We sell fibre equipment to installers who fit out indoor telecom and server rooms. We need a rack patch panel in which incoming fibre cables are spliced to pigtails and patched at the front.

1. Volume is 10,000 a year. It sells in the middle of the market, so cost matters a good deal.
2. It takes one unit of a 19-inch rack (IEC 60297). The face is 482.6 ± 0.4 mm wide and at most 44.45 mm high, with M6 fixings at 465.1 by 31.75 mm. The body passes a 450 mm opening and reaches at most 280 mm behind the rails.
3. Empty mass is at most 3.6 kg, as one person holds it while driving the screws.
4. The front takes 24 SC duplex adapters, each needing a clear opening of at least 26 by 9.5 mm and fixings 30.7 mm apart. Installers supply adapters and glands.
5. It stores 48 splices in sleeves 2.5 to 3 mm across and 40 or 60 mm long. No fibre bends tighter than 30 mm radius.
6. The rear takes four cables in PG16 glands (22.5 mm thread, locknut 30 mm across flats) and at least 16 drop cables of 3 mm. Ready-made main cables must go in without being threaded through.
7. Main cables have a 2 mm strength rod. A 50 N pull on any of them must not reach the fibres.
8. Racks are full above and below. All splices must be reachable from the front while the box stays bolted in, a few times a year. Whatever moves must go by one hand with at most 30 N, stop by itself, survive a 150 N yank at the stop, stay shut, and come free without tools.
9. Use is indoors and dry, with no sealing. Metalwork must connect to the rack's earth.
10. We have sheet-metal cutting, presses, brakes, welding, machining and a paint line. Suppliers cover plating, moulding, casting, extrusion, tooling and standard hardware.

---

**Getting at the splices in a full rack**

With neighbours above and below, a lift-off lid is no use. That leaves something that swings or slides out. A tray about 430 mm wide and 245 mm deep, pivoted at one front corner, swings its far rear corner on a radius of √(430² + 245²) = 495 mm through an opening of 430 mm. I would have to cut away much of the storage. A straight drawer keeps the whole floor, so I take that.

Ball-bearing slides would run better, but they add steel and two bought parts for a drawer that opens a few times a year. Instead the housing's sides turn in below as 11 mm ledges, and the drawer's floor slides on them. The housing needs no floor of its own. One would weigh 411 × 250 × 1.2 mm × 7.85 g/cm³ = 0.97 kg and break the mass limit.

Both large pieces are 1.2 mm DC01 steel, about 2.5 kg together. In 1.5 mm sheet they would gain 0.6 kg and take the product from 3.25 to nearly 3.9 kg, over the 3.6 allowed.

The housing is 433 mm wide, 43 high and 250 deep. The drawer has channel sides nearly 40 mm high that steer it and wall in the fibres. Bare gaps are 0.7 mm at each side and 0.75 mm above. Powder at 0.08 mm a face leaves 0.54 and 0.43 mm.

**Stroke, stops and cocking**

The tray lid's rear edge lies 76 mm from the back of the housing. A stroke of 175 mm brings it to 251 mm, 1 mm ahead of the housing's front edge. At that point 68 mm of the drawer's sides is still guided. With friction of 0.3, a push wedges the drawer if it acts more than 68 / (2 × 0.3) = 113 mm off centre. So the pull knob sits in the middle of the front, and the two thumb screws out at the ears are only locks.

A fixed stop would need a tool to remove. I use an acetal leaf inside each side of the drawer. Its nose runs in a slot of the housing and meets the slot's end. At full stroke a finger window in each side stands in front of the rack. Pressing both leaves in by about 7 mm frees the drawer. A 20° ramp behind each nose lets it click back in. If one nose takes the whole 150 N yank, the bearing pressure is 150 / (4 × 1.2) = 31 MPa, which acetal carries, as it yields at about 65.

Shut, the front plate bears on the rack ears. The thumb screws are bought captive M3 units that run in threads in the ears. They float 0.75 mm every way to take up bends and play, which I estimate at 0.72 mm at worst. That is too thin a margin for a guess: the tolerances must be added up before release, and more float bought if they need it.

**Twenty-four ports and a knob in one unit**

Laid flat, twelve adapters in a row need at least 12 × (30.7 + 1.6) = 388 mm before any metal between their screw holes. With 50 mm for the knob that is 438 mm, more than the drawer's width. Upright at 15 mm pitch, two banks of twelve fit, with 15 mm of finger room on each side of the knob. The cut-outs are 26.3 by 9.8 mm, so 26.14 by 9.64 mm stays clear after coating.

The front plate is 1.5 mm steel. A 150 N pull on the knob acts 12.5 mm above the foot of the ports. If the 50 mm strip between the banks carries it alone, it sees about 100 MPa. The plate's flange goes under the drawer floor, between the ledges, where it costs only 0.3 mm of height.

**Cables at the back**

The drawer's rear wall has a window for each pair of glands, with a separate 2 mm steel entry plate behind it. Each plate has two U openings, which take glands already on their cables. Plain round holes would mean threading ready-made ends, and so would keyholes with a 10 mm neck for any cable over about 9.8 mm thick. The metal beside such a neck ends free, so the U openings take nothing from the strip below them that ties the plate together.

Each plate has a foot bolted to the floor, carrying two 16 mm posts. The strength rod runs straight from its gland to its post and is squeezed under a washer, on a lipped clamp that stops it slipping out sideways. Both cables of a plate at 50 N pull 17.2 mm above the middle of the foot's sheet. If the 36 mm neck of the foot took all of that, it would see 100 × 17.2 / 24 = 72 MPa. The relief corners see more, an estimated 130 MPa. DC01 may yield from 140, so this must be worked out properly, and the square reliefs rounded if need be.

Between the windows hangs a tongue with 20 holes of 4 mm for drop cables. It can be bent in or broken out at its three webs for a wider opening. Lanced bridges in the floor take cable ties.

**Splices and slack**

Two trays of 24 stack on one stud. Each has twelve slots, two sleeves deep. Ribs at 4.3 mm pitch leave 3.1 mm slots, and sprung leaves at the ends of the ribs narrow these to about 2.3 mm, so 2.5 and 3 mm sleeves both hold. The ribs are 36 mm long, short enough for a 40 mm sleeve.

The two groups of slots in a tray are 59 mm apart, centre to centre. At 51 mm, fibres leaving 60 mm sleeves in the two innermost slots would bend at about 29 mm to get inside the tray's curved end walls. Now the end of the wall lies 18 mm ahead of the sleeve and 56 mm across, which allows (18² + 56²) / (2 × 56) = 30.9 mm. A 0.9 mm pigtail still just keeps 30 mm if its sleeve lies 2 mm off centre. The price is room at the tray's edges: 4.6 mm is left beside the ribs, where 24 such pigtails fit once round but not twice. The tabs along the sides reach in only 7 mm, so the outermost sleeves go in from above.
 Pigtail slack runs round two half spools of 30 mm radius. They are 106 mm wide, so the straight runs pass outside the 104 mm lid.

**Making 10,000**

Housing, drawer and front plate are punched on a turret, folded and powder coated. Dies that size are hard to repay here, and one for the front would fix the port pattern. The ears are 2 mm steel, which gives an M3 screw four threads. Ears, entry plates and clamps are small enough for progressive dies, and one ear and one entry plate each serve both sides. Latches, trays, lid and spools are moulded without slides.

Studs, nuts, posts, thumb screws and knob are bought. Studs are clinched flush wherever the drawer slides past. Threads, clinch holes and earthing faces are masked from the powder.

**Assembly**

1. Clinch the hardware, then fit the knob and the anchor clamps.
2. Fit the latches inside the drawer.
3. Bring the front plate up under the floor and fit its nuts.
4. Lower in the entry plates and fasten them, then fit the spools, trays and lid.
5. Bolt the ears to the housing.
6. Slide the drawer in from the front until it clicks, and on until it is shut.

**Check against the brief**

1. Volume: the processes suit it. Cost: not costed; sheet work, tooling and hardware still need quotes.
2. Face width: not shown. The face is 482.12 mm bare and 482.6 with six coats in the stack, but the folds of housing and ears share the ±0.4 mm, and their tolerances have to be worked out. Other rack sizes: met. Height is 43.8 mm coated, of 44.45 allowed. The coated slot centres are 465.4 mm apart, taken up by 13 mm slots. The body is about 446.7 mm over its nuts, of 450, and reaches 249 mm behind the rails, of 280.
3. Mass: met, 3.25 kg of 3.6.
4. Ports: met, 24, each 26.14 by 9.64 mm clear, with fixings 30.7 mm apart.
5. Splices: met, 48, for both sleeve lengths. Bend radius: met at the sleeves, by the sum above, but only while 60 mm sleeves lie within 2 mm of the middle. The tray needs a mark or stops to keep them there. The spools give 30 mm with nothing to spare. Between front plate and lid, 71 mm must hold a pigtail's plug and its first bend, which leaves 41 mm for the plug: to be checked on plug drawings and tested, and so is the fibres' way from spools to trays.
6. Entries: met, four glands and 20 drop cables. Laying in ready-made main cables: met, at all four U openings.
7. Cable pull: the load path bypasses the fibres. Strength at 50 N is to be tested. Levering a stiff cable sideways can bend the plate, so such cables need tying to the rack with a slack loop.
8. Access, self-stopping and tool-free removal: met. Sliding force, the 150 N yank and locking, where the screws' float has so little to spare: to be tested. One hand works the drawer at the knob, but not at a thumb screw.
9. Earthing: an M4 stud bonds the drawer, and the housing bonds through its ears. With all its lock nuts on powder, the front plate's only sure path would be through the thumb screws when shut. So the drawer floor must be masked under one of these nuts, to bond the plate through its stud; that isn't in the model yet. Contact resistance is to be tested. Dry indoor use: the finishes suit it.

The price of plain ledges is that the open drawer is no hand rest. Play alone lets its front drop about 1 mm, and I estimate that the ledge tips begin to yield locally from about 30 N pressed on the front. This stays open: the tips must be stiffened, or the buyer must say what hand load to expect.

design.py (build123d, millimetres) builds the pieces and their assembly, and ends with product, the parts list, where each made piece names the folder of its shop programs.

FILE: design.py
"""1U pull-out fibre splice and patch enclosure. The rear faces -y, the rack face +y."""
from build123d import *


# Sheet; every inside bend radius but the anchor clamp's is one thickness
T, T_EAR = 1.2, 2
COAT = 0.08  # powder on each face; the steel is drawn bare
CORNER_R, RELIEF = 2, 3
M3, M4, M3_CLEAR, M4_CLEAR, M3_PITCH, M4_PITCH = 3, 4, 3.4, 4.5, 0.5, 0.7

# Housing
WIDTH, HEIGHT = 433, 43
DEPTH = 250
SIDE_X, MID_Z = WIDTH / 2, HEIGHT / 2
LEDGE, LIP, LIP_CUT, LIP_X = 11, 9, 3, 214

# Rack ears: IEC 60297, 19 inch, 1U, slots for M6
RACK_W, RACK_HOLES_X, RACK_HOLES_Z, RACK_SLOT = 482.6, 465.1, 31.75, (13, 7)
EAR_X = RACK_W / 2 - 3 * COAT  # bare tip; the coats on housing, leg and tip make up the rack face
EAR_LEG, FACE_Y = 43, DEPTH + 1  # the front plate shuts against the ears' faces, just ahead of the housing
EAR_Y = FACE_Y - T_EAR
EAR_STUDS = [(y, z) for y in (-12, -35) for z in (-10, 10)]  # from the rack's rail and the middle height

# Drawer
FLOOR_Z = 2 * T
DRAWER_X, DRAWER_FRONT, STROKE = 214.6, 249, 175
SIDE_Z, SIDE_RETURN = HEIGHT - T - 0.75, 8  # channel sides that run between ledges and top, and wall in the fibres
WALL_Y, WALL_X = 4, 214
WALL_Z = 39.5  # top of the rear wall and entry plates, behind the lip
NOTCH_X, NOTCH_Z, ROUND_NOTCH, ROUND_NOTCH_Z = 208, 21, 7, 12
WINDOW_X, WINDOW_W = 131, 106
TONGUE_W, TONGUE_Z0, TONGUE_Z1, TONGUE_GAP, TONGUE_SLOT, TONGUE_WEB = 90, 3.8, 23.5, 5, 3.5, 1.3
DROP_D, DROP_Z, DROP_PITCH, DROP_COUNT = 4, 11.5, (9, 8), (10, 2)
TIE, TIE_X, TIE_YS = (18, 4, 3), 174, (66, 132)  # lanced tie bridges (l, w, h)
DROP_TIE_X, DROP_TIE_Y = 62, 36  # tie bridges that relieve the drop cables
EARTH_AT = (72, 20)  # M4 stud on a bare pad, for the lead to the rack's earth bar

# Stop latches: each nose runs in a slot of the housing, whose end stops the drawer.
# Pressed in through the finger windows, they let the drawer come right out
LATCH_Y, LATCH_W, LATCH_T, LATCH_TAIL, LATCH_L, LATCH_FLEX = 14, 14, 3, 6, 100, 16  # lengths from its stud
NOSE_AT, NOSE_L, NOSE_W, NOSE_H, NOSE_RAMP, NOSE_PLAY = 52, 14, 4, 4.4, 20, 1.5
LATCH_PEG_AT, LATCH_HOLE, PEG_LEAD = 13, 3.2, 0.3  # a peg in the drawer's side keeps it from turning on its stud
FINGER, FINGER_Y = (28, 22), 98
SLOT_W, SLOT_Y0, SLOT_Y1 = NOSE_W + 2 * NOSE_PLAY, LATCH_Y + NOSE_AT - NOSE_L - NOSE_PLAY, LATCH_Y + NOSE_AT + STROKE
NOSE_WINDOW, EAR_SLOT_END = NOSE_L + 2 * NOSE_PLAY, SLOT_Y1 + NOSE_PLAY - EAR_Y

# Entry plates: openings for PG16 glands, whose lock nuts, 30 across flats, turn clear of floor and foot
GLAND_D, GLAND_Z, GLAND_PITCH = 23, 20, 60
ENTRY_SCREW_PITCH, ENTRY_SCREW_Z = 116, 22
T_ENTRY, ENTRY_W, ENTRY_Z0 = 2, 128, FLOOR_Z + T  # bears the cables; its ends lie behind the wall
STEM_W, STEM_L, ENTRY_FOOT_W, ENTRY_FOOT_L, ENTRY_STUD_Y = 36, 12, 72, 48, 22  # foot, bolted to the floor
STEM_RELIEF, STEM_RELIEF_Z = T_ENTRY, FLOOR_Z + 2.5 * T_ENTRY  # bend reliefs in the lower edge
ENTRY_HOLE, FOOT_HOLE, CLINCH_HOLE = 4.5, 5, 4.2  # two that take up the bends, and one for an M3 clinch nut
ENTRY_Y = WALL_Y + T

# Strength-member anchors on the foot: a 2 mm rod beside each screw lies on its gland's axis
ANCHOR_X, ANCHOR_Y, POST_D, POST_H = GLAND_PITCH / 2 - 3, 40, 7.1, 16
CLAMP_W, CLAMP_L, CLAMP_H = 66.4, 12, 6  # each lip stands 0.5 from its washer, a quarter of the rod
CLAMP_R, CLAMP_HOLE = T / 2, 4.2  # tight bends let the washers lie flat, close holes keep the lips in place

# Front plate
FRONT_W, FRONT_H = 431, 43.6
T_FRONT = 1.5  # bears a hard pull on the knob
WING_W, WING_L, WING_ANGLE = 26, 24.5, 72  # over the ears, between the rack screws' washers
FOOT_W, FOOT_L, FOOT_RELIEF = 408, 18, 4  # flange under the floor
FOOT_STUD_Y, FOOT_STUD_XS = 240, (-186, -48, 48, 186)
PORT, PORT_SCREWS, PORT_HOLE = (9.8, 26.3), 30.7, 1.6  # SC duplex, 9.5 x 26 clear once coated; for clips or thread-cutting M2 screws
PORT_X0, PORT_PITCH, PORTS, PORT_Z = 30, 15, 12, 22.5  # a bank on each side of the knob
HANG = T_FRONT - T  # the plate hangs so far below the ledges, from whose underside the other heights count

# Pull knob in the middle, where it can't cock the drawer, and captive thumb screws that run in the ears
PULL_D, PULL_NECK, PULL_L, PULL_HEAD, PULL_THREAD = 20, 10, 26, 8, 10
LOCK_X, LOCK_TURNS = RACK_HOLES_X / 2, 6
LOCK_FLOAT = 0.75  # each screw floats so far every way in its ferrule, and takes up the bends and the ears' play
FERRULE_X = LOCK_X + 2 * COAT  # the coats of housing and ear move each thread outward
FERRULE_SHANK, FERRULE_D, FERRULE_L, KNOB_D, KNOB_L = 6.4, 9, 8, 11, 7
LOCK_L = FERRULE_L + T_FRONT + T_EAR

# Splice trays for 24 sleeves, 2.5 to 3 across and 40 or 60 long, and their lid
DRAFT, SKIN = 1, 1.6
TRAY_Y, TRAY_L, TRAY_W, TRAY_H, TRAYS = 128, 150, 100, 10, 2
TRAY_SIDE, TRAY_R, LANE = 116, 42, 10
TAB_W, TAB_L, SIDE_TAB_L, TAB_X = 10, 11, 7, 28  # the side tabs end short of the outermost sleeves
STRAP, STRAP_WINDOW, STRAP_AT = (8, 3), (4, 7), (52, 43.5)
RIB, RIB_H, RIB_PITCH, RIBS, BANK_PITCH = (10, 1.2), 7, 4.3, 7, 59  # banks so far apart that fibres keep 30 mm radius
LEAF_L, LEAF_LEAN, LEAD_H, LEAD_ANGLE = 13, 0.8, 0.8, 20
BOSS_D, PILLAR_D, PEG_D, PEG_PITCH, PEG_PLAY, HALFSHEAR_H = 8, 6.4, 3, 42, 0.6, 0.7
SKIRT_L, SKIRT_H, SKIRT_PLAY = 80, 3, 0.4
TRAY_STUD_L, TRAY_NUT_TURNS = 30, 11

# Slack spools: the two ends of one loop, whose straight runs pass outside the trays and their lid
SPOOL_X, SPOOL_R = 86, 30
SPOOL_W, SPOOL_H, SPOOL_WALL, SPOOL_CORNER = 106, 25, 2, 4
SPOOL_TAB, SPOOL_TAB_ANGLE, SPOOL_STUDS = (16, 14), 70, [(11, -24), (11, 24)]

# Standard parts
PAN_HEAD = {M3: (5.6, 2.4), M4: (8, 3.1)}
WASHER = {M3: (3.2, 7, 0.5), M4: (4.3, 9, 0.8)}
FLANGE_NUT_H = 4.6

SIDES = (-1, 1)
ON_BASE, FROM_START = (Align.CENTER, Align.CENTER, Align.MIN), (Align.MIN, Align.CENTER)
ENTRY_SCREW_XS = [s * WINDOW_X + k * ENTRY_SCREW_PITCH / 2 for s in SIDES for k in SIDES]
SPOOL_STUD_PLACES = [(s * (SPOOL_X + x), TRAY_Y + y) for s in SIDES for x, y in SPOOL_STUDS]
ENTRY_STUD_PLACES = [(s * WINDOW_X, ENTRY_Y + ENTRY_STUD_Y) for s in SIDES]
PORT_XS = [s * (PORT_X0 + n * PORT_PITCH) for s in SIDES for n in range(PORTS)]
TONGUE_SLOT_L = (TONGUE_W - 3 * TONGUE_WEB) / 2


def folded(t, *corners, r=None):
    """Section of a sheet whose middle runs through the corners; r is the inside radius, if it isn't t."""
    with BuildSketch() as section:
        with BuildLine():
            FilletPolyline(*corners, radius=(r or t) + t / 2)
        trace(line_width=t)
    return section.sketch


def hump(length, width, height):
    """A lanced bridge is this shape, less the same shape one thickness lower."""
    with BuildPart() as form:
        with BuildSketch(Plane.XZ):
            Trapezoid(length, height, 45, align=(Align.CENTER, Align.MIN))
        extrude(amount=width / 2, both=True)
    return form.part


def make_housing():
    with BuildPart() as housing:
        # Top, sides and the ledges that carry the drawer
        x, z0, z1 = SIDE_X - T / 2, T / 2, HEIGHT - T / 2
        with BuildSketch(Plane.XZ):
            add(folded(T, (LEDGE - SIDE_X, z0), (-x, z0), (-x, z1), (x, z1), (x, z0), (SIDE_X - LEDGE, z0)))
        extrude(amount=-DEPTH)
        fillet(housing.edges().filter_by(Axis.Z).filter_by(lambda e: e.center().Z < T), CORNER_R)
        # Rear lip with corner reliefs, cut back over the entry plates
        with Locations((0, 0, HEIGHT)):
            Box(WIDTH, 2 * RELIEF, 2 * RELIEF, mode=Mode.SUBTRACT)
        with BuildSketch(Plane.YZ):
            add(folded(T, (T / 2, HEIGHT - LIP), (T / 2, z1), (RELIEF, z1)))
        extrude(amount=LIP_X, both=True)
        with Locations([(s * WINDOW_X, T / 2, HEIGHT - LIP) for s in SIDES]):
            Box(WINDOW_W, T, LIP_CUT, align=ON_BASE, mode=Mode.SUBTRACT)
        # Slots for the latches, and holes for the ears' clinch studs
        with BuildSketch(Plane.YZ):
            with Locations((SLOT_Y0, MID_Z)):
                Rectangle(SLOT_Y1 - SLOT_Y0, SLOT_W, align=FROM_START)
            with Locations([(EAR_Y + y, MID_Z + z) for y, z in EAR_STUDS]):
                Circle(M4 / 2)
        extrude(amount=SIDE_X, both=True, mode=Mode.SUBTRACT)
    return housing.part


def make_drawer():
    with BuildPart() as drawer:
        # Floor with channel sides, then the rear wall, with corner reliefs
        x, z, top, root = DRAWER_X - T / 2, FLOOR_Z - T / 2, SIDE_Z - T / 2, WALL_Y + RELIEF
        with BuildSketch(Plane.XZ.offset(-root)):
            add(folded(T, (SIDE_RETURN - DRAWER_X, top), (-x, top), (-x, z), (x, z), (x, top), (DRAWER_X - SIDE_RETURN, top)))
        extrude(amount=root - DRAWER_FRONT)
        fillet(drawer.edges().filter_by(Axis.Z).group_by(Axis.Z)[-1].group_by(Axis.Y)[-1], CORNER_R)
        with BuildSketch(Plane.YZ):
            add(folded(T, (WALL_Y + T / 2, WALL_Z), (WALL_Y + T / 2, z), (root, z)))
        extrude(amount=WALL_X, both=True)
        with BuildSketch(Plane.XZ.offset(-WALL_Y)):
            with Locations((DRAWER_X, T)):
                Rectangle(2 * RELIEF, 2 * RELIEF)
            # End notches
            with Locations((NOTCH_X, NOTCH_Z)):
                Rectangle(LEDGE, HEIGHT, align=Align.MIN)
            with Locations((NOTCH_X, ROUND_NOTCH_Z)):
                SlotOverall(2 * LEDGE, ROUND_NOTCH, align=FROM_START)
            # Entry window, open at the top and cut through the bend
            with Locations((WINDOW_X, MID_Z)):
                Rectangle(WINDOW_W, HEIGHT)
            # Drop-cable tongue, left hanging on three webs
            with Locations((TONGUE_W / 2, 0)):
                Rectangle(TONGUE_GAP, TONGUE_Z1, align=Align.MIN)
            Rectangle(TONGUE_W / 2, TONGUE_Z0, align=Align.MIN)
            with Locations((TONGUE_WEB / 2, TONGUE_Z1)):
                SlotOverall(TONGUE_SLOT_L, TONGUE_SLOT, align=(Align.MIN, Align.MAX))
            mirror(about=Plane.YZ)
            with Locations((0, DROP_Z)), GridLocations(*DROP_PITCH, *DROP_COUNT):
                Circle(DROP_D / 2)
            with Locations([(x, ENTRY_SCREW_Z) for x in ENTRY_SCREW_XS]):
                Circle(ENTRY_HOLE / 2)
        extrude(amount=-RELIEF, mode=Mode.SUBTRACT)
        # In each side: holes for the latch's stud and peg, and windows for its nose and for a finger
        with BuildSketch(Plane.YZ):
            with Locations((LATCH_Y, MID_Z)):
                Circle(M3 / 2)
            with Locations((LATCH_Y + LATCH_PEG_AT, MID_Z)):
                Circle(M3_CLEAR / 2)
            with Locations((SLOT_Y0, MID_Z)):
                Rectangle(NOSE_WINDOW, SLOT_W, align=FROM_START)
            with Locations((FINGER_Y, MID_Z)):
                RectangleRounded(*FINGER, 2 * CORNER_R)
        extrude(amount=DRAWER_X, both=True, mode=Mode.SUBTRACT)
        # Tie bridges, and half-sheared pegs that locate the lower tray
        for z, mode in ((FLOOR_Z, Mode.ADD), (FLOOR_Z - T, Mode.SUBTRACT)):
            with Locations([Location((s * TIE_X, y, z), 90) for s in SIDES for y in TIE_YS],
                           [(s * DROP_TIE_X, DROP_TIE_Y, z) for s in SIDES]):
                add(hump(*TIE), mode=mode)
            with Locations([(s * PEG_PITCH / 2, TRAY_Y, z) for s in SIDES]):
                Cylinder(PEG_D / 2, HALFSHEAR_H, align=ON_BASE, mode=mode)
        # Holes for clinch studs, and for the front plate's studs
        with BuildSketch():
            with Locations(SPOOL_STUD_PLACES):
                Circle(M3 / 2)
            with Locations((0, TRAY_Y), EARTH_AT, *ENTRY_STUD_PLACES):
                Circle(M4 / 2)
            with Locations([(x, FOOT_STUD_Y) for x in FOOT_STUD_XS]):
                Circle(M3_CLEAR / 2)
        extrude(amount=FLOOR_Z, mode=Mode.SUBTRACT)
    return drawer.part


def wing():
    with BuildSketch() as outline:
        Trapezoid(WING_W, WING_L, WING_ANGLE, rotation=-90, align=(Align.CENTER, Align.MIN))
        fillet(outline.vertices().group_by(Axis.X)[-1], CORNER_R)
    return outline.sketch


def make_front_plate():
    """Origin: bottom middle of the rear face."""
    m = T_FRONT / 2
    with BuildPart() as plate:
        with BuildSketch(Plane.XZ):
            RectangleRounded(FRONT_W, FRONT_H, CORNER_R, align=(Align.CENTER, Align.MIN))
            Rectangle(FOOT_W + 2 * FOOT_RELIEF, 2 * FOOT_RELIEF, mode=Mode.SUBTRACT)
            with Locations([(x, PORT_Z) for x in PORT_XS]):
                Rectangle(*PORT, mode=Mode.SUBTRACT)
                with GridLocations(0, PORT_SCREWS, 1, 2):
                    Circle(PORT_HOLE / 2, mode=Mode.SUBTRACT)
            with Locations((0, HANG + MID_Z)):
                with PolarLocations(FRONT_W / 2, 2):
                    add(wing())
                with PolarLocations(FERRULE_X, 2):
                    Circle(FERRULE_SHANK / 2, mode=Mode.SUBTRACT)
                Circle(M4_CLEAR / 2, mode=Mode.SUBTRACT)
        extrude(amount=-T_FRONT)
        # Flange under the drawer floor, between the ledges
        with BuildSketch(Plane.YZ):
            add(folded(T_FRONT, (m, FOOT_RELIEF), (m, m), (-FOOT_L, m)))
        extrude(amount=FOOT_W / 2, both=True)
        fillet(plate.edges().filter_by(Axis.Z).group_by(Axis.Y)[0], CORNER_R)
        with Locations([(x, FOOT_STUD_Y - FACE_Y, T_FRONT) for x in FOOT_STUD_XS]):
            Hole(M3 / 2, T_FRONT)
    return plate.part


def make_rack_ear():
    """Origin: middle height, where the housing's side meets the plane of the rail. Turned over for the other side."""
    reach, m = EAR_X - SIDE_X, T_EAR / 2
    with BuildPart() as ear:
        with BuildSketch():
            add(folded(T_EAR, (m, -EAR_LEG), (m, m), (reach, m)))
        extrude(amount=HEIGHT / 2, both=True)
        tips = ear.edges().filter_by(Axis.Y).group_by(Axis.X)[-1] + ear.edges().filter_by(Axis.X).group_by(Axis.Y)[0]
        fillet(tips, CORNER_R)
        # Rack slots, and between them the thumb screw's thread
        with BuildSketch(Plane.XZ):
            with Locations([(RACK_HOLES_X / 2 - SIDE_X, s * RACK_HOLES_Z / 2) for s in SIDES]):
                SlotOverall(*RACK_SLOT)
            with Locations((LOCK_X - SIDE_X, 0)):
                Circle(M3 / 2)
        extrude(amount=-T_EAR, mode=Mode.SUBTRACT)
        # Stud holes, and a slot that the latch's nose runs into
        with BuildSketch(Plane.YZ):
            with Locations(EAR_STUDS):
                Circle(M4_CLEAR / 2)
            with Locations((EAR_SLOT_END, 0)):
                Rectangle(EAR_LEG, SLOT_W, align=(Align.MAX, Align.CENTER))
        extrude(amount=T_EAR, mode=Mode.SUBTRACT)
    return ear.part


def make_stop_latch():
    """Origin: its stud, on the face that lies against the drawer's side; x runs to the front. Fits both sides."""
    with BuildPart() as latch:
        with BuildSketch():
            with Locations((-LATCH_TAIL, 0)):
                RectangleRounded(LATCH_TAIL + LATCH_L, LATCH_W, 2 * CORNER_R, align=FROM_START)
        extrude(amount=-LATCH_T, taper=DRAFT)
        Hole(LATCH_HOLE / 2)
        # Peg, no higher than the drawer's side is thick
        with Locations((LATCH_PEG_AT, 0)):
            Cylinder(PEG_D / 2, T, align=ON_BASE)
        chamfer(latch.edges().sort_by(Axis.Z)[-1], PEG_LEAD)
        # Nose: square in front, and a ramp behind on which the drawer clicks back in
        with BuildSketch():
            with Locations((NOSE_AT - NOSE_L, 0)):
                Rectangle(NOSE_L, NOSE_W, align=FROM_START)
        extrude(amount=NOSE_H, taper=DRAFT / 2)
        with Locations(Location((NOSE_AT - NOSE_L, 0, 0), (0, -NOSE_RAMP, 0))):
            Box(NOSE_L, NOSE_W, NOSE_H, align=(*FROM_START, Align.MIN), mode=Mode.SUBTRACT)
    return latch.part


def make_entry_plate():
    """Origin: under the middle of the rear face. The foot leaves it between the two lock nuts and carries the anchors."""
    m = T_ENTRY / 2
    with BuildPart() as plate:
        with BuildSketch(Plane.XZ):
            with Locations((0, ENTRY_Z0)):
                RectangleRounded(ENTRY_W, WALL_Z - ENTRY_Z0, CORNER_R, align=(Align.CENTER, Align.MIN))
            Rectangle(STEM_W + 2 * STEM_RELIEF, 2 * STEM_RELIEF_Z, mode=Mode.SUBTRACT)
            # U openings, which take glands already on their cables
            with Locations([(s * GLAND_PITCH / 2, GLAND_Z) for s in SIDES]):
                Circle(GLAND_D / 2, mode=Mode.SUBTRACT)
                Rectangle(GLAND_D, HEIGHT, align=(Align.CENTER, Align.MIN), mode=Mode.SUBTRACT)
            with Locations([(s * ENTRY_SCREW_PITCH / 2, ENTRY_SCREW_Z) for s in SIDES]):
                Circle(CLINCH_HOLE / 2, mode=Mode.SUBTRACT)
        extrude(amount=-T_ENTRY)
        with BuildSketch(Plane.YZ):
            add(folded(T_ENTRY, (m, STEM_RELIEF_Z), (m, FLOOR_Z + m), (STEM_L, FLOOR_Z + m)))
        extrude(amount=STEM_W / 2, both=True)
        with BuildSketch(Plane.XY.offset(FLOOR_Z)):
            with Locations((0, STEM_L)):
                RectangleRounded(ENTRY_FOOT_W, ENTRY_FOOT_L - STEM_L, CORNER_R, align=(Align.CENTER, Align.MIN))
            with Locations((0, ENTRY_STUD_Y)):
                Circle(FOOT_HOLE / 2, mode=Mode.SUBTRACT)
            with Locations([(s * ANCHOR_X, ANCHOR_Y) for s in SIDES]):
                Circle(POST_D / 2, mode=Mode.SUBTRACT)
        extrude(amount=T_ENTRY)
    return plate.part


def make_anchor_clamp():
    """Lies on two posts, so that it can't turn; each lip keeps a cable's strength member under its own washer."""
    x = (CLAMP_W - T) / 2
    with BuildPart() as clamp:
        with BuildSketch(Plane.XZ):
            add(folded(T, (-x, CLAMP_H), (-x, T / 2), (x, T / 2), (x, CLAMP_H), r=CLAMP_R))
        extrude(amount=CLAMP_L / 2, both=True)
        fillet(clamp.edges().filter_by(Axis.X).group_by(Axis.Z)[-1], CORNER_R)
        with GridLocations(2 * ANCHOR_X, 0, 2, 1):
            Hole(CLAMP_HOLE / 2)
    return clamp.part


def tray_outline(width=TRAY_W):
    with BuildSketch() as outline:
        RectangleRounded(TRAY_SIDE, width, CORNER_R)
        SlotOverall(TRAY_L, 2 * TRAY_R)
    return outline.sketch


def tray_tabs(margin=0):
    """The fibre-retaining tabs seen from above."""
    with BuildSketch() as tabs:
        with GridLocations(2 * TAB_X, TRAY_W, 2, 2):
            RectangleRounded(TAB_W + 2 * margin, 2 * (SIDE_TAB_L + margin), CORNER_R + margin)
        with GridLocations(TRAY_L, 0, 2, 1):
            RectangleRounded(2 * (TAB_L + margin), TAB_W + 2 * margin, CORNER_R + margin)
        add(offset(tray_outline(), -0.75 * SKIN, mode=Mode.PRIVATE), mode=Mode.INTERSECT)
    return tabs.sketch


def tray_hollows():
    """All that is open from below: windows under the tabs, tie straps and leaves, and the peg sockets."""
    with BuildPart() as hollows:
        extrude(tray_tabs(margin=1), TRAY_H - SKIN, taper=DRAFT)
        with GridLocations(2 * STRAP_AT[0], 2 * STRAP_AT[1], 2, 2):
            Box(*STRAP_WINDOW, SKIN, align=ON_BASE)
        with GridLocations(RIB[0] + LEAF_L + 1, BANK_PITCH, 2, 2):
            Box(LEAF_L + 1, RIBS * RIB_PITCH, SKIN, align=ON_BASE)
        with GridLocations(PEG_PITCH, 0, 2, 1):
            Cylinder((PEG_D + PEG_PLAY) / 2, TRAY_H - SKIN, align=ON_BASE)
    return hollows.part


def sleeve_rib():
    """Only its middle stands on the floor. Its ends are leaves that lean into one slot and press the sleeves
    against the next rib; the thickest sleeve just straightens them, so they never reach into the slot behind."""
    x, y = RIB[0] / 2, RIB[1] / 2
    line = [(-x - LEAF_L, LEAF_LEAN), (-x, 0), (x, 0), (x + LEAF_L, LEAF_LEAN)]
    with BuildPart() as rib:
        with BuildSketch():
            Polygon(*[(u, v - y) for u, v in line], *[(u, v + y) for u, v in line[::-1]], align=None)
        extrude(amount=RIB_H - LEAD_H, taper=DRAFT / 2)
        extrude(rib.faces().sort_by(Axis.Z)[-1], LEAD_H, taper=LEAD_ANGLE)
    return rib.part

def make_splice_tray():
    with BuildPart() as tray:
        extrude(tray_outline(), SKIN)
        # Curved end walls and straight sides, with a tube lane at each corner; boss and pillars
        with BuildSketch(Plane.XY.offset(SKIN)):
            SlotOverall(TRAY_L, 2 * TRAY_R)
            SlotOverall(TRAY_L - 2 * SKIN, 2 * (TRAY_R - SKIN), mode=Mode.SUBTRACT)
            Rectangle(TRAY_SIDE - 2 * LANE, TRAY_W, mode=Mode.SUBTRACT)
            with GridLocations(0, TRAY_W - SKIN, 1, 2):
                Rectangle(TRAY_SIDE - 2 * CORNER_R, SKIN)
            Circle(BOSS_D / 2)
            with GridLocations(PEG_PITCH, 0, 2, 1):
                Circle(PILLAR_D / 2)
        extrude(amount=TRAY_H - SKIN, taper=DRAFT)
        with Locations([(s * PEG_PITCH / 2, 0, TRAY_H) for s in SIDES]):
            Cylinder(PEG_D / 2, SKIN, align=ON_BASE)
        floor = tray.faces().filter_by(Plane.XY).sort_by(Axis.Z)[1]
        wall_roots = floor.outer_wire().edges().filter_by(lambda e: e.length > TRAY_R)
        fillet(wall_roots + [e for wire in floor.inner_wires() for e in wire.edges()], SKIN / 4)
        # Sleeve holders: twelve slots, two sleeves deep
        with Locations((0, 0, SKIN)), GridLocations(0, BANK_PITCH, 1, 2), GridLocations(0, RIB_PITCH, 1, RIBS):
            add(sleeve_rib())
        # Tabs and tie straps, each over its window
        with BuildSketch(Plane.XY.offset(TRAY_H)):
            add(tray_tabs())
        extrude(amount=-SKIN)
        with Locations((0, 0, SKIN)), GridLocations(2 * STRAP_AT[0], 2 * STRAP_AT[1], 2, 2):
            Box(*STRAP, SKIN, align=ON_BASE)
        add(tray_hollows(), mode=Mode.SUBTRACT)
        Hole(M4_CLEAR / 2)
    return tray.part


def make_tray_lid():
    width = TRAY_W + 2 * (SKIRT_PLAY + SKIN)
    with BuildPart() as lid:
        with BuildSketch():
            add(tray_outline(width))
            Circle(M4_CLEAR / 2, mode=Mode.SUBTRACT)
            with GridLocations(PEG_PITCH, 0, 2, 1):
                Circle((PEG_D + PEG_PLAY) / 2, mode=Mode.SUBTRACT)
        extrude(amount=SKIN)
        with BuildSketch():
            with GridLocations(0, width - SKIN, 1, 2):
                Rectangle(SKIRT_L, SKIN)
        extrude(amount=-SKIRT_H, taper=DRAFT)
    return lid.part


def spool_outline(inset=0):
    with BuildSketch() as outline:
        SlotOverall(SPOOL_W - 2 * inset, 2 * (SPOOL_R - inset), rotation=90)
        split(bisect_by=Plane.YZ.offset(inset - SPOOL_CORNER))
        fillet(outline.vertices().group_by(Axis.X)[0], SPOOL_CORNER - inset)
    return outline.sketch


def spool_hollow():
    with BuildPart() as hollow:
        with BuildSketch(Plane.XY.offset(SPOOL_WALL)):
            add(spool_outline(SPOOL_WALL))
        extrude(amount=SPOOL_H - SPOOL_WALL, taper=-DRAFT)
        fillet(hollow.edges().group_by(Axis.Z)[0], SPOOL_WALL / 2)
    return hollow.part


def make_spool():
    """Origin: midway between the centres of the two arcs that the fibres lie on."""
    with BuildPart() as spool:
        extrude(spool_outline(), SPOOL_H, taper=-DRAFT)
        with BuildSketch(Plane.XY.offset(SPOOL_H)):
            with Locations([Location((0, n * (SPOOL_W / 2 - SPOOL_R)), n * SPOOL_TAB_ANGLE) for n in (-1, 0, 1)]):
                with Locations((SPOOL_R - SPOOL_CORNER, 0)):
                    RectangleRounded(*SPOOL_TAB, CORNER_R, align=FROM_START)
        extrude(amount=-SPOOL_WALL)
        add(spool_hollow(), mode=Mode.SUBTRACT)
        with Locations(SPOOL_STUDS):
            Hole(M3_CLEAR / 2)
    return spool.part


def make_screw(d, length):
    """ISO 7045 pan head with a cross recess."""
    head_d, head_h = PAN_HEAD[d]
    with BuildPart() as screw:
        Cylinder(head_d / 2, head_h, align=ON_BASE)
        fillet(screw.edges().sort_by(Axis.Z)[-1], head_h / 2)
        with BuildSketch(Plane.XY.offset(head_h)):
            Rectangle(d, d / 4)
            Rectangle(d / 4, d)
        extrude(amount=-d / 2, mode=Mode.SUBTRACT)
        with Locations((0, 0, -length)):
            Cylinder(d / 2, length, align=ON_BASE)
    return screw.part


def make_ring(bore, outside, height):
    """Washer or clinch standoff."""
    with BuildPart() as ring:
        Cylinder(outside / 2, height, align=ON_BASE)
        Hole(bore / 2)
    return ring.part


def make_stud(d, length):
    with BuildPart() as stud:
        Cylinder(d / 2, length, align=ON_BASE)
    return stud.part


def make_nut():
    """ISO 10511 M3, nylon insert."""
    with BuildPart() as nut:
        with BuildSketch():
            RegularPolygon(5.5 / 2, 6, major_radius=False)
        extrude(amount=2.4)
        Cylinder(5.2 / 2, 4, align=ON_BASE)
        Hole(M3 / 2)
    return nut.part


def make_flange_nut():
    # DIN 6923 M4; the serrations, which lock it and bite through the coat, are left smooth
    with BuildPart() as nut:
        with BuildSketch():
            RegularPolygon(7 / 2, 6, major_radius=False)
        extrude(amount=FLANGE_NUT_H)
        Cylinder(9.5 / 2, 0.9, align=ON_BASE)
        Hole(M4 / 2)
    return nut.part


def make_clinch_nut():
    with BuildPart() as nut:
        Cylinder(6.3 / 2, 1.5, align=ON_BASE)
        with Locations((0, 0, -0.9)):
            Cylinder(CLINCH_HOLE / 2, 0.9, align=ON_BASE)
        Hole(M3 / 2)
    return nut.part


def make_tray_nut():
    # DIN 466 M4; its knurl is left smooth
    with BuildPart() as nut:
        Cylinder(8 / 2, 5.2, align=ON_BASE)
        with Locations((0, 0, 5.2)):
            Cylinder(16 / 2, 4, align=ON_BASE)
        Hole(M4 / 2)
    return nut.part


def make_ferrule():
    """Fixed part of the floating captive screw; its shank is clinched into the plate. The retainer inside is left out"""
    with BuildPart() as ferrule:
        Cylinder(FERRULE_D / 2, FERRULE_L, align=ON_BASE)
        with Locations((0, 0, -T)):
            Cylinder(FERRULE_SHANK / 2, T, align=ON_BASE)
        Hole(M3 / 2 + LOCK_FLOAT)
    return ferrule.part


def make_thumb_screw():
    with BuildPart() as screw:
        Cylinder(KNOB_D / 2, KNOB_L, align=ON_BASE)
        chamfer(screw.edges().filter_by(GeomType.CIRCLE), 0.6)
        with PolarLocations(KNOB_D / 2, 24):
            Cylinder(0.4, KNOB_L, align=ON_BASE, mode=Mode.SUBTRACT)
        with Locations((0, 0, KNOB_L)):
            Box(KNOB_D, 1, 3, mode=Mode.SUBTRACT)
        with Locations((0, 0, -LOCK_L)):
            Cylinder(M3 / 2, LOCK_L, align=ON_BASE)
    return screw.part


def make_pull_knob():
    with BuildPart() as knob:
        with Locations((0, 0, PULL_L - PULL_HEAD)):
            Cylinder(PULL_D / 2, PULL_HEAD, align=ON_BASE)
        fillet(knob.edges().filter_by(GeomType.CIRCLE), PULL_HEAD / 4)
        Cylinder(PULL_NECK / 2, PULL_L, align=ON_BASE)
        Cylinder(M4 / 2, PULL_THREAD, align=ON_BASE, mode=Mode.SUBTRACT)
    return knob.part


def copies(piece, count):
    return [f"{piece}-{n + 1}" for n in range(count)]


if __name__ == "__main__":
    ear, latch, entry_plate, clamp = make_rack_ear(), make_stop_latch(), make_entry_plate(), make_anchor_clamp()
    tray, spool, ferrule, thumb_screw = make_splice_tray(), make_spool(), make_ferrule(), make_thumb_screw()
    rear_screw, m4_screw, post = make_screw(M3, 6), make_screw(M4, 10), make_ring(M4, POST_D, POST_H)
    washer, m4_washer = make_ring(*WASHER[M3]), make_ring(*WASHER[M4])
    front_stud, long_stud, m4_stud = make_stud(M3, 8), make_stud(M3, 10), make_stud(M4, 8)
    nut, flange_nut, clinch_nut = make_nut(), make_flange_nut(), make_clinch_nut()

    turn = {-1: 180, 1: 0}
    washer_t, m4_washer_t = WASHER[M3][2], WASHER[M4][2]
    lid_z, clamp_z, latch_x = FLOOR_Z + TRAYS * TRAY_H, FLOOR_Z + POST_H, DRAWER_X - T
    rear_seats = [Location((x, WALL_Y, ENTRY_SCREW_Z), (90, 0, 45)) for x in ENTRY_SCREW_XS]
    ear_seats = [Location((s * (SIDE_X - T), EAR_Y + y, MID_Z + z), (0, s * 90, 0)) for s in SIDES for y, z in EAR_STUDS]
    latch_seats = [Plane((s * latch_x, LATCH_Y, MID_Z), (0, 1, 0), (s, 0, 0)).location for s in SIDES]
    latch_stud_seats = [Location((s * DRAWER_X, LATCH_Y, MID_Z), (0, -s * 90, 0)) for s in SIDES]
    ferrule_seats = [Location((s * FERRULE_X, FACE_Y + T_FRONT, MID_Z), (-90, 0, 0)) for s in SIDES]
    lock_seats = [Location((s * LOCK_X, FACE_Y + T_FRONT, MID_Z), (-90, 0, 0)) for s in SIDES]
    anchors = [Pos(s * WINDOW_X + k * ANCHOR_X, ENTRY_Y + ANCHOR_Y) for s in SIDES for k in SIDES]

    assembly = Compound(children=[
        Location() * make_housing(),  # Housing-1
        *[Location((s * SIDE_X, EAR_Y, MID_Z), (0, turn[s], 0)) * ear for s in SIDES],  # Rack ear
        *[seat * m4_stud for seat in ear_seats],  # Ear stud
        *[seat * Pos(Z=T + T_EAR) * flange_nut for seat in ear_seats],  # Ear nut
        Location() * make_drawer(),  # Drawer-1
        *[seat * latch for seat in latch_seats],  # Stop latch
        *[seat * long_stud for seat in latch_stud_seats],  # Latch stud
        *[seat * Pos(Z=T + LATCH_T) * washer for seat in latch_stud_seats],  # Latch washer
        *[seat * Pos(Z=T + LATCH_T + washer_t) * nut for seat in latch_stud_seats],  # Latch nut
        *[Pos(s * WINDOW_X, ENTRY_Y, 0) * entry_plate for s in SIDES],  # Entry plate
        *[Location((x, ENTRY_Y + T_ENTRY, ENTRY_SCREW_Z), (-90, 0, 0)) * clinch_nut for x in ENTRY_SCREW_XS],  # Clinch nut
        *[seat * washer for seat in rear_seats],  # Rear washer
        *[seat * Pos(Z=washer_t) * rear_screw for seat in rear_seats],  # Rear screw
        *[Pos(x, y, T) * m4_stud for x, y in ENTRY_STUD_PLACES],  # Entry stud
        *[Pos(x, y, FLOOR_Z + T_ENTRY) * flange_nut for x, y in ENTRY_STUD_PLACES],  # Entry nut
        *[at * Pos(Z=FLOOR_Z) * post for at in anchors],  # Anchor post
        *[Pos(s * WINDOW_X, ENTRY_Y + ANCHOR_Y, clamp_z) * clamp for s in SIDES],  # Anchor clamp
        *[at * Pos(Z=clamp_z + T) * m4_washer for at in anchors],  # Anchor washer
        *[at * Pos(Z=clamp_z + T + m4_washer_t) * m4_screw for at in anchors],  # Anchor screw
        Pos(*EARTH_AT, T) * make_stud(M4, 12),  # Earth stud-1
        Pos(*EARTH_AT, FLOOR_Z) * m4_washer,  # Earth washer-1
        Pos(*EARTH_AT, FLOOR_Z + m4_washer_t) * flange_nut,  # Earth nut-1
        Pos(0, FACE_Y, -HANG) * make_front_plate(),  # Front plate-1
        *[Pos(x, FOOT_STUD_Y, -HANG) * front_stud for x in FOOT_STUD_XS],  # Front stud
        *[Pos(x, FOOT_STUD_Y, FLOOR_Z) * nut for x in FOOT_STUD_XS],  # Front nut
        Location((0, FACE_Y + T_FRONT, MID_Z), (-90, 0, 0)) * make_pull_knob(),  # Pull knob-1
        Location((0, FACE_Y, MID_Z), (90, 0, 0)) * m4_screw,  # Knob screw-1
        *[seat * ferrule for seat in ferrule_seats],  # Ferrule
        *[seat * Pos(Z=FERRULE_L) * thumb_screw for seat in lock_seats],  # Thumb screw
        *[Location((s * SPOOL_X, TRAY_Y, FLOOR_Z), turn[s]) * spool for s in SIDES],  # Spool
        *[Pos(x, y, T) * long_stud for x, y in SPOOL_STUD_PLACES],  # Spool stud
        *[Pos(x, y, FLOOR_Z + SPOOL_WALL) * washer for x, y in SPOOL_STUD_PLACES],  # Spool washer
        *[Pos(x, y, FLOOR_Z + SPOOL_WALL + washer_t) * nut for x, y in SPOOL_STUD_PLACES],  # Spool nut
        *[Pos(0, TRAY_Y, FLOOR_Z + n * TRAY_H) * tray for n in range(TRAYS)],  # Splice tray
        Pos(0, TRAY_Y, lid_z) * make_tray_lid(),  # Tray lid-1
        Pos(0, TRAY_Y, T) * make_stud(M4, TRAY_STUD_L),  # Tray stud-1
        Pos(0, TRAY_Y, lid_z + SKIN) * make_tray_nut(),  # Tray nut-1
    ])
    assembly.move(Pos(Z=HANG))

    BLACK = {"material": "steel DC01", "finish": "#262725 paint"}
    DARK = {"finish": "blackened steel"}
    CAPTIVE = {"bought": f"floating captive panel screw M3, self-clinching, radial float {LOCK_FLOAT}",
               "material": "steel", "finish": "zinc steel"}
    FLANGE_NUT = {"bought": "serrated flange nut DIN 6923 M4", "material": "steel", "finish": "zinc steel", "grams": 1.4,
                  "threads": [{"male": False, "d": M4, "pitch": M4_PITCH, "from": [0, 0, 0], "to": [0, 0, FLANGE_NUT_H]}]}
    UP, DOWN, FRONT, REAR = [0, 0, 1], [0, 0, -1], [0, 1, 0], [0, -1, 0]
    UNDONE, NUT_OFF, PRESSED = 360 * LOCK_TURNS, 360 * TRAY_NUT_TURNS, 6
    LOCKS, LATCHES = {"left lock": -1, "right lock": 1}, ["left latch", "right latch"]
    OPEN = {**dict.fromkeys(LOCKS, UNDONE), "pull": STROKE}
    ENTRY_PLATES = copies("Entry plate", 2)
    FLOOR_STUDS = [*copies("Spool stud", 4), *copies("Entry stud", 2), "Tray stud-1", "Earth stud-1"]

    product = {
        "name": "1U pull-out fibre splice and patch enclosure, 48 fibres",
        "yearly": 10000,
        "pieces": {
            "Housing": {"folder": "housing", **BLACK},
            "Drawer": {"folder": "drawer", **BLACK},
            "Front plate": {"folder": "front_plate", **BLACK},
            "Rack ear": {"folder": "rack_ear", **BLACK},
            "Entry plate": {"folder": "entry_plate", **BLACK},
            "Anchor clamp": {"folder": "anchor_clamp", "material": "steel DC01", **DARK},
            "Stop latch": {"folder": "stop_latch", "material": "acetal (POM)", "finish": "black plastic"},
            "Splice tray": {"folder": "splice_tray", "material": "ABS", "finish": "black plastic"},
            "Spool": {"folder": "spool", "material": "ABS", "finish": "#8e918c plastic"},
            "Tray lid": {"folder": "tray_lid", "material": "PC", "finish": "clear"},
            "Ear stud": {"bought": "STUD M4x8"},
            "Ear nut": FLANGE_NUT,
            "Latch stud": {"bought": "STUD M3x10"},
            "Latch washer": {"bought": "ISO7089 M3", **DARK},
            "Latch nut": {"bought": "ISO10511 M3", **DARK},
            "Rear screw": {"bought": "ISO7045 M3x6", "finish": "zinc steel"},
            "Rear washer": {"bought": "ISO7089 M3", "finish": "zinc steel"},
            "Clinch nut": {"bought": "CLINCH M3"},
            "Entry stud": {"bought": "STUD M4x8"},
            "Entry nut": FLANGE_NUT,
            "Anchor post": {"bought": "STANDOFF M4x16", **DARK},
            "Anchor washer": {"bought": "ISO7089 M4", **DARK},
            "Anchor screw": {"bought": "ISO7045 M4x10", **DARK},
            "Earth stud": {"bought": "STUD M4x12"},
            "Earth washer": {"bought": "ISO7089 M4"},
            "Earth nut": FLANGE_NUT,
            "Front stud": {"bought": "STUD M3x8"},
            "Front nut": {"bought": "ISO10511 M3"},
            "Pull knob": {"bought": "mushroom knob 20 with M4 bush", "material": "PA6", "finish": "black plastic", "grams": 6, "threads": [
                {"male": False, "d": M4, "pitch": M4_PITCH, "from": [0, 0, 0], "to": [0, 0, PULL_THREAD]}]},
            "Knob screw": {"bought": "ISO7045 M4x10", **DARK},
            "Spool stud": {"bought": "STUD M3x10"},
            "Spool washer": {"bought": "ISO7089 M3"},
            "Spool nut": {"bought": "ISO10511 M3"},
            "Tray stud": {"bought": "STUD M4x30"},
            "Tray nut": {"bought": "DIN466 M4"},
            "Ferrule": {**CAPTIVE, "grams": 3},
            "Thumb screw": {**CAPTIVE, "grams": 5, "threads": [
                {"male": True, "d": M3, "pitch": M3_PITCH, "from": [0, 0, -FERRULE_L], "to": [0, 0, -LOCK_L]}]},
        },
        "bodies": {
            "housing": ["Housing-1", *copies("Rack ear", 2), *copies("Ear stud", 8), *copies("Ear nut", 8)],
            "drawer": ["Drawer-1", "Front plate-1", "Pull knob-1", "Knob screw-1", "Earth washer-1", "Earth nut-1",
                       *ENTRY_PLATES, *FLOOR_STUDS,
                       *[c for p in ("Ferrule", "Spool", "Splice tray", "Anchor clamp", "Entry nut",
                                     "Stop latch", "Latch stud", "Latch washer", "Latch nut") for c in copies(p, 2)],
                       *[c for p in ("Rear washer", "Rear screw", "Clinch nut", "Front stud", "Front nut", "Spool washer",
                                     "Spool nut", "Anchor post", "Anchor washer", "Anchor screw") for c in copies(p, 4)]],
            "left lock": ["Thumb screw-1"],
            "right lock": ["Thumb screw-2"],
            "tray nut": ["Tray nut-1"],
            "lid": ["Tray lid-1"],
        },
        # These are clinched, not held by interference: the sheet flows into an undercut behind a head
        # or knurled ring, and the shanks are drawn plain
        "joins": [
            *[[c, "Housing-1", "press"] for c in copies("Ear stud", 8)],
            *[[c, "Front plate-1", "press"] for c in copies("Front stud", 4) + copies("Ferrule", 2)],
            *[[c, "Drawer-1", "press"] for c in FLOOR_STUDS + copies("Latch stud", 2)],
            *[[c, ENTRY_PLATES[n // 2], "press"] for p in ("Clinch nut", "Anchor post") for n, c in enumerate(copies(p, 4))],
        ],
        "joints": [
            # The range is the travel between the stops; with both latches pressed the drawer leaves as it went in
            {"name": "pull", "type": "slide", "on": "housing", "moves": "drawer", "at": [0, DEPTH / 2, HANG + T],
             "axis": FRONT, "range": [0, STROKE], "after": dict.fromkeys(LOCKS, UNDONE)},
            # Each screw rides captive on the drawer, but its thread is in the rack ear
            *[{"name": name, "type": "screw", "on": "drawer", "moves": name, "at": [s * LOCK_X, FACE_Y, HANG + MID_Z],
               "axis": FRONT, "pitch": M3_PITCH, "range": [0, UNDONE]} for name, s in LOCKS.items()],
            # Once nut and lid are off, the trays lift off the stud too; they count as part of the drawer
            {"name": "tray nut", "type": "screw", "on": "drawer", "moves": "tray nut", "at": [0, TRAY_Y, lid_z],
             "axis": UP, "pitch": M4_PITCH, "range": [0, NUT_OFF], "comes_out": True, "after": OPEN},
            {"name": "lid", "type": "slide", "on": "drawer", "moves": "lid", "at": [0, TRAY_Y, lid_z],
             "axis": UP, "range": [0, TRAY_STUD_L], "comes_out": True, "after": {**OPEN, "tray nut": NUT_OFF}},
        ],
        "limbs": [{"name": name, "of": copy, "box": [[LATCH_FLEX, -LATCH_W, -2 * LATCH_T], [LATCH_L + 1, LATCH_W, NOSE_H + 1]],
                   "at": [s * (latch_x - LATCH_T / 2), LATCH_Y + LATCH_FLEX, HANG + MID_Z], "axis": [0, 0, s], "range": [0, PRESSED]}
                  for name, copy, s in zip(LATCHES, copies("Stop latch", 2), SIDES)],
        "stops": [
            {"joint": "pull", "at": 0, "between": ["Front plate-1", "Rack ear-1"]},
            {"joint": "pull", "at": STROKE, "between": ["left latch", "Housing-1"]},
        ],
        "order": [
            {"group": "front", "steps": [
                {"put": ["Front plate-1"]},
                {"put": copies("Front stud", 4), "from": DOWN, "travel": 12},
                {"put": ["Ferrule-1", "Thumb screw-1"], "from": FRONT, "travel": 12},
                {"put": ["Ferrule-2", "Thumb screw-2"], "from": FRONT, "travel": 12},
                {"put": ["Knob screw-1"], "from": REAR, "travel": 25},
                {"put": ["Pull knob-1"], "from": FRONT, "travel": 12},
            ]},
            *[{"group": plate, "steps": [
                {"put": [plate]},
                {"put": copies("Clinch nut", 4)[2 * n:2 * n + 2], "from": FRONT, "travel": 20},
                {"put": copies("Anchor post", 4)[2 * n:2 * n + 2], "from": DOWN, "travel": 20},
                {"put": [f"Anchor clamp-{n + 1}"], "from": UP, "travel": 30},
                *[{"put": copies(p, 4)[2 * n:2 * n + 2], "from": UP, "travel": 30} for p in ("Anchor washer", "Anchor screw")],
            ]} for n, plate in enumerate(ENTRY_PLATES)],
            {"group": "drawer", "steps": [
                {"put": ["Drawer-1"]},
                {"put": FLOOR_STUDS, "from": DOWN, "travel": 35},
                *[{"put": [f"{p}-{n + 1}"], "from": [s * way, 0, 0], "travel": 20} for n, s in enumerate(SIDES)
                  for p, way in (("Latch stud", 1), ("Stop latch", -1), ("Latch washer", -1), ("Latch nut", -1))],
                {"put": ["@front"], "path": [[0, 0, -7.5], [0, 30, 0]]},
                *[{"put": [f"@{plate}"], "from": UP, "travel": 45} for plate in ENTRY_PLATES],
                *[{"put": copies(p, 4), "from": REAR, "travel": 12} for p in ("Rear washer", "Rear screw")],
                *[{"put": copies(p, n), "from": UP, "travel": 45} for p, n in (
                    ("Front nut", 4), ("Entry nut", 2), ("Earth washer", 1), ("Earth nut", 1),
                    ("Spool", 2), ("Spool washer", 4), ("Spool nut", 4))],
                *[{"put": [c], "from": UP, "travel": 45} for c in (*copies("Splice tray", TRAYS), "Tray lid-1", "Tray nut-1")],
            ]},
            {"put": ["Housing-1"]},
            *[{"put": copies(p, 2 * count)[n * count:(n + 1) * count], "from": [s * way, 0, 0], "travel": 20} for n, s in enumerate(SIDES)
              for p, count, way in (("Ear stud", 4, -1), ("Rack ear", 1, 1), ("Ear nut", 4, 1))],
            {"put": ["@drawer"], "from": FRONT, "travel": DEPTH + 10},
        ],
        "show": [
            {"move": dict.fromkeys(LOCKS, UNDONE), "seconds": 1},
            {"move": {"pull": STROKE}, "seconds": 1.6},
            {"move": {"pull": STROKE - 1}, "seconds": 0.2},
            {"move": dict.fromkeys(LATCHES, PRESSED), "seconds": 0.4},
            {"move": dict.fromkeys(LATCHES, 0), "seconds": 0.4},
            {"move": {"pull": 0}, "seconds": 1.6},
            {"move": dict.fromkeys(LOCKS, 0), "seconds": 1},
        ],
        "stands": False,  # bolted into a rack; loose on a bench it tips with the drawer out
        "mounted": copies("Rack ear", 2),
        "carries": [{"on": ["Drawer-1"], "newtons": 10}],
        "spec": {
            "size": [RACK_W, FACE_Y + T_FRONT + PULL_L, FRONT_H],
            "grams": 3250,
            # The two ears together fit the rack, each with one column of its holes
            "mates": [[c, "rack 19"] for c in copies("Rack ear", 2)],
            "loads": [
                {"joint": "pull", "newtons": 150},  # a yank against the stops
                *[{"on": plate, "newtons": 50, "way": REAR, "at": [s * WINDOW_X + (s * GLAND_PITCH - GLAND_D) / 2, ENTRY_Y, GLAND_Z]}
                  for plate, s in zip(ENTRY_PLATES, SIDES)],  # cable pull on a gland, at either edge of its opening
                {"on": "Anchor post-1", "newtons": 50, "way": REAR, "at": [-WINDOW_X - ANCHOR_X, ENTRY_Y + ANCHOR_Y, clamp_z]},
                {"on": "Front plate-1", "newtons": 40, "way": FRONT, "at": [PORT_X0 + PORT_PITCH / 2, FACE_Y, PORT_Z]},  # a duplex plug drawn out
            ],
        },
    }
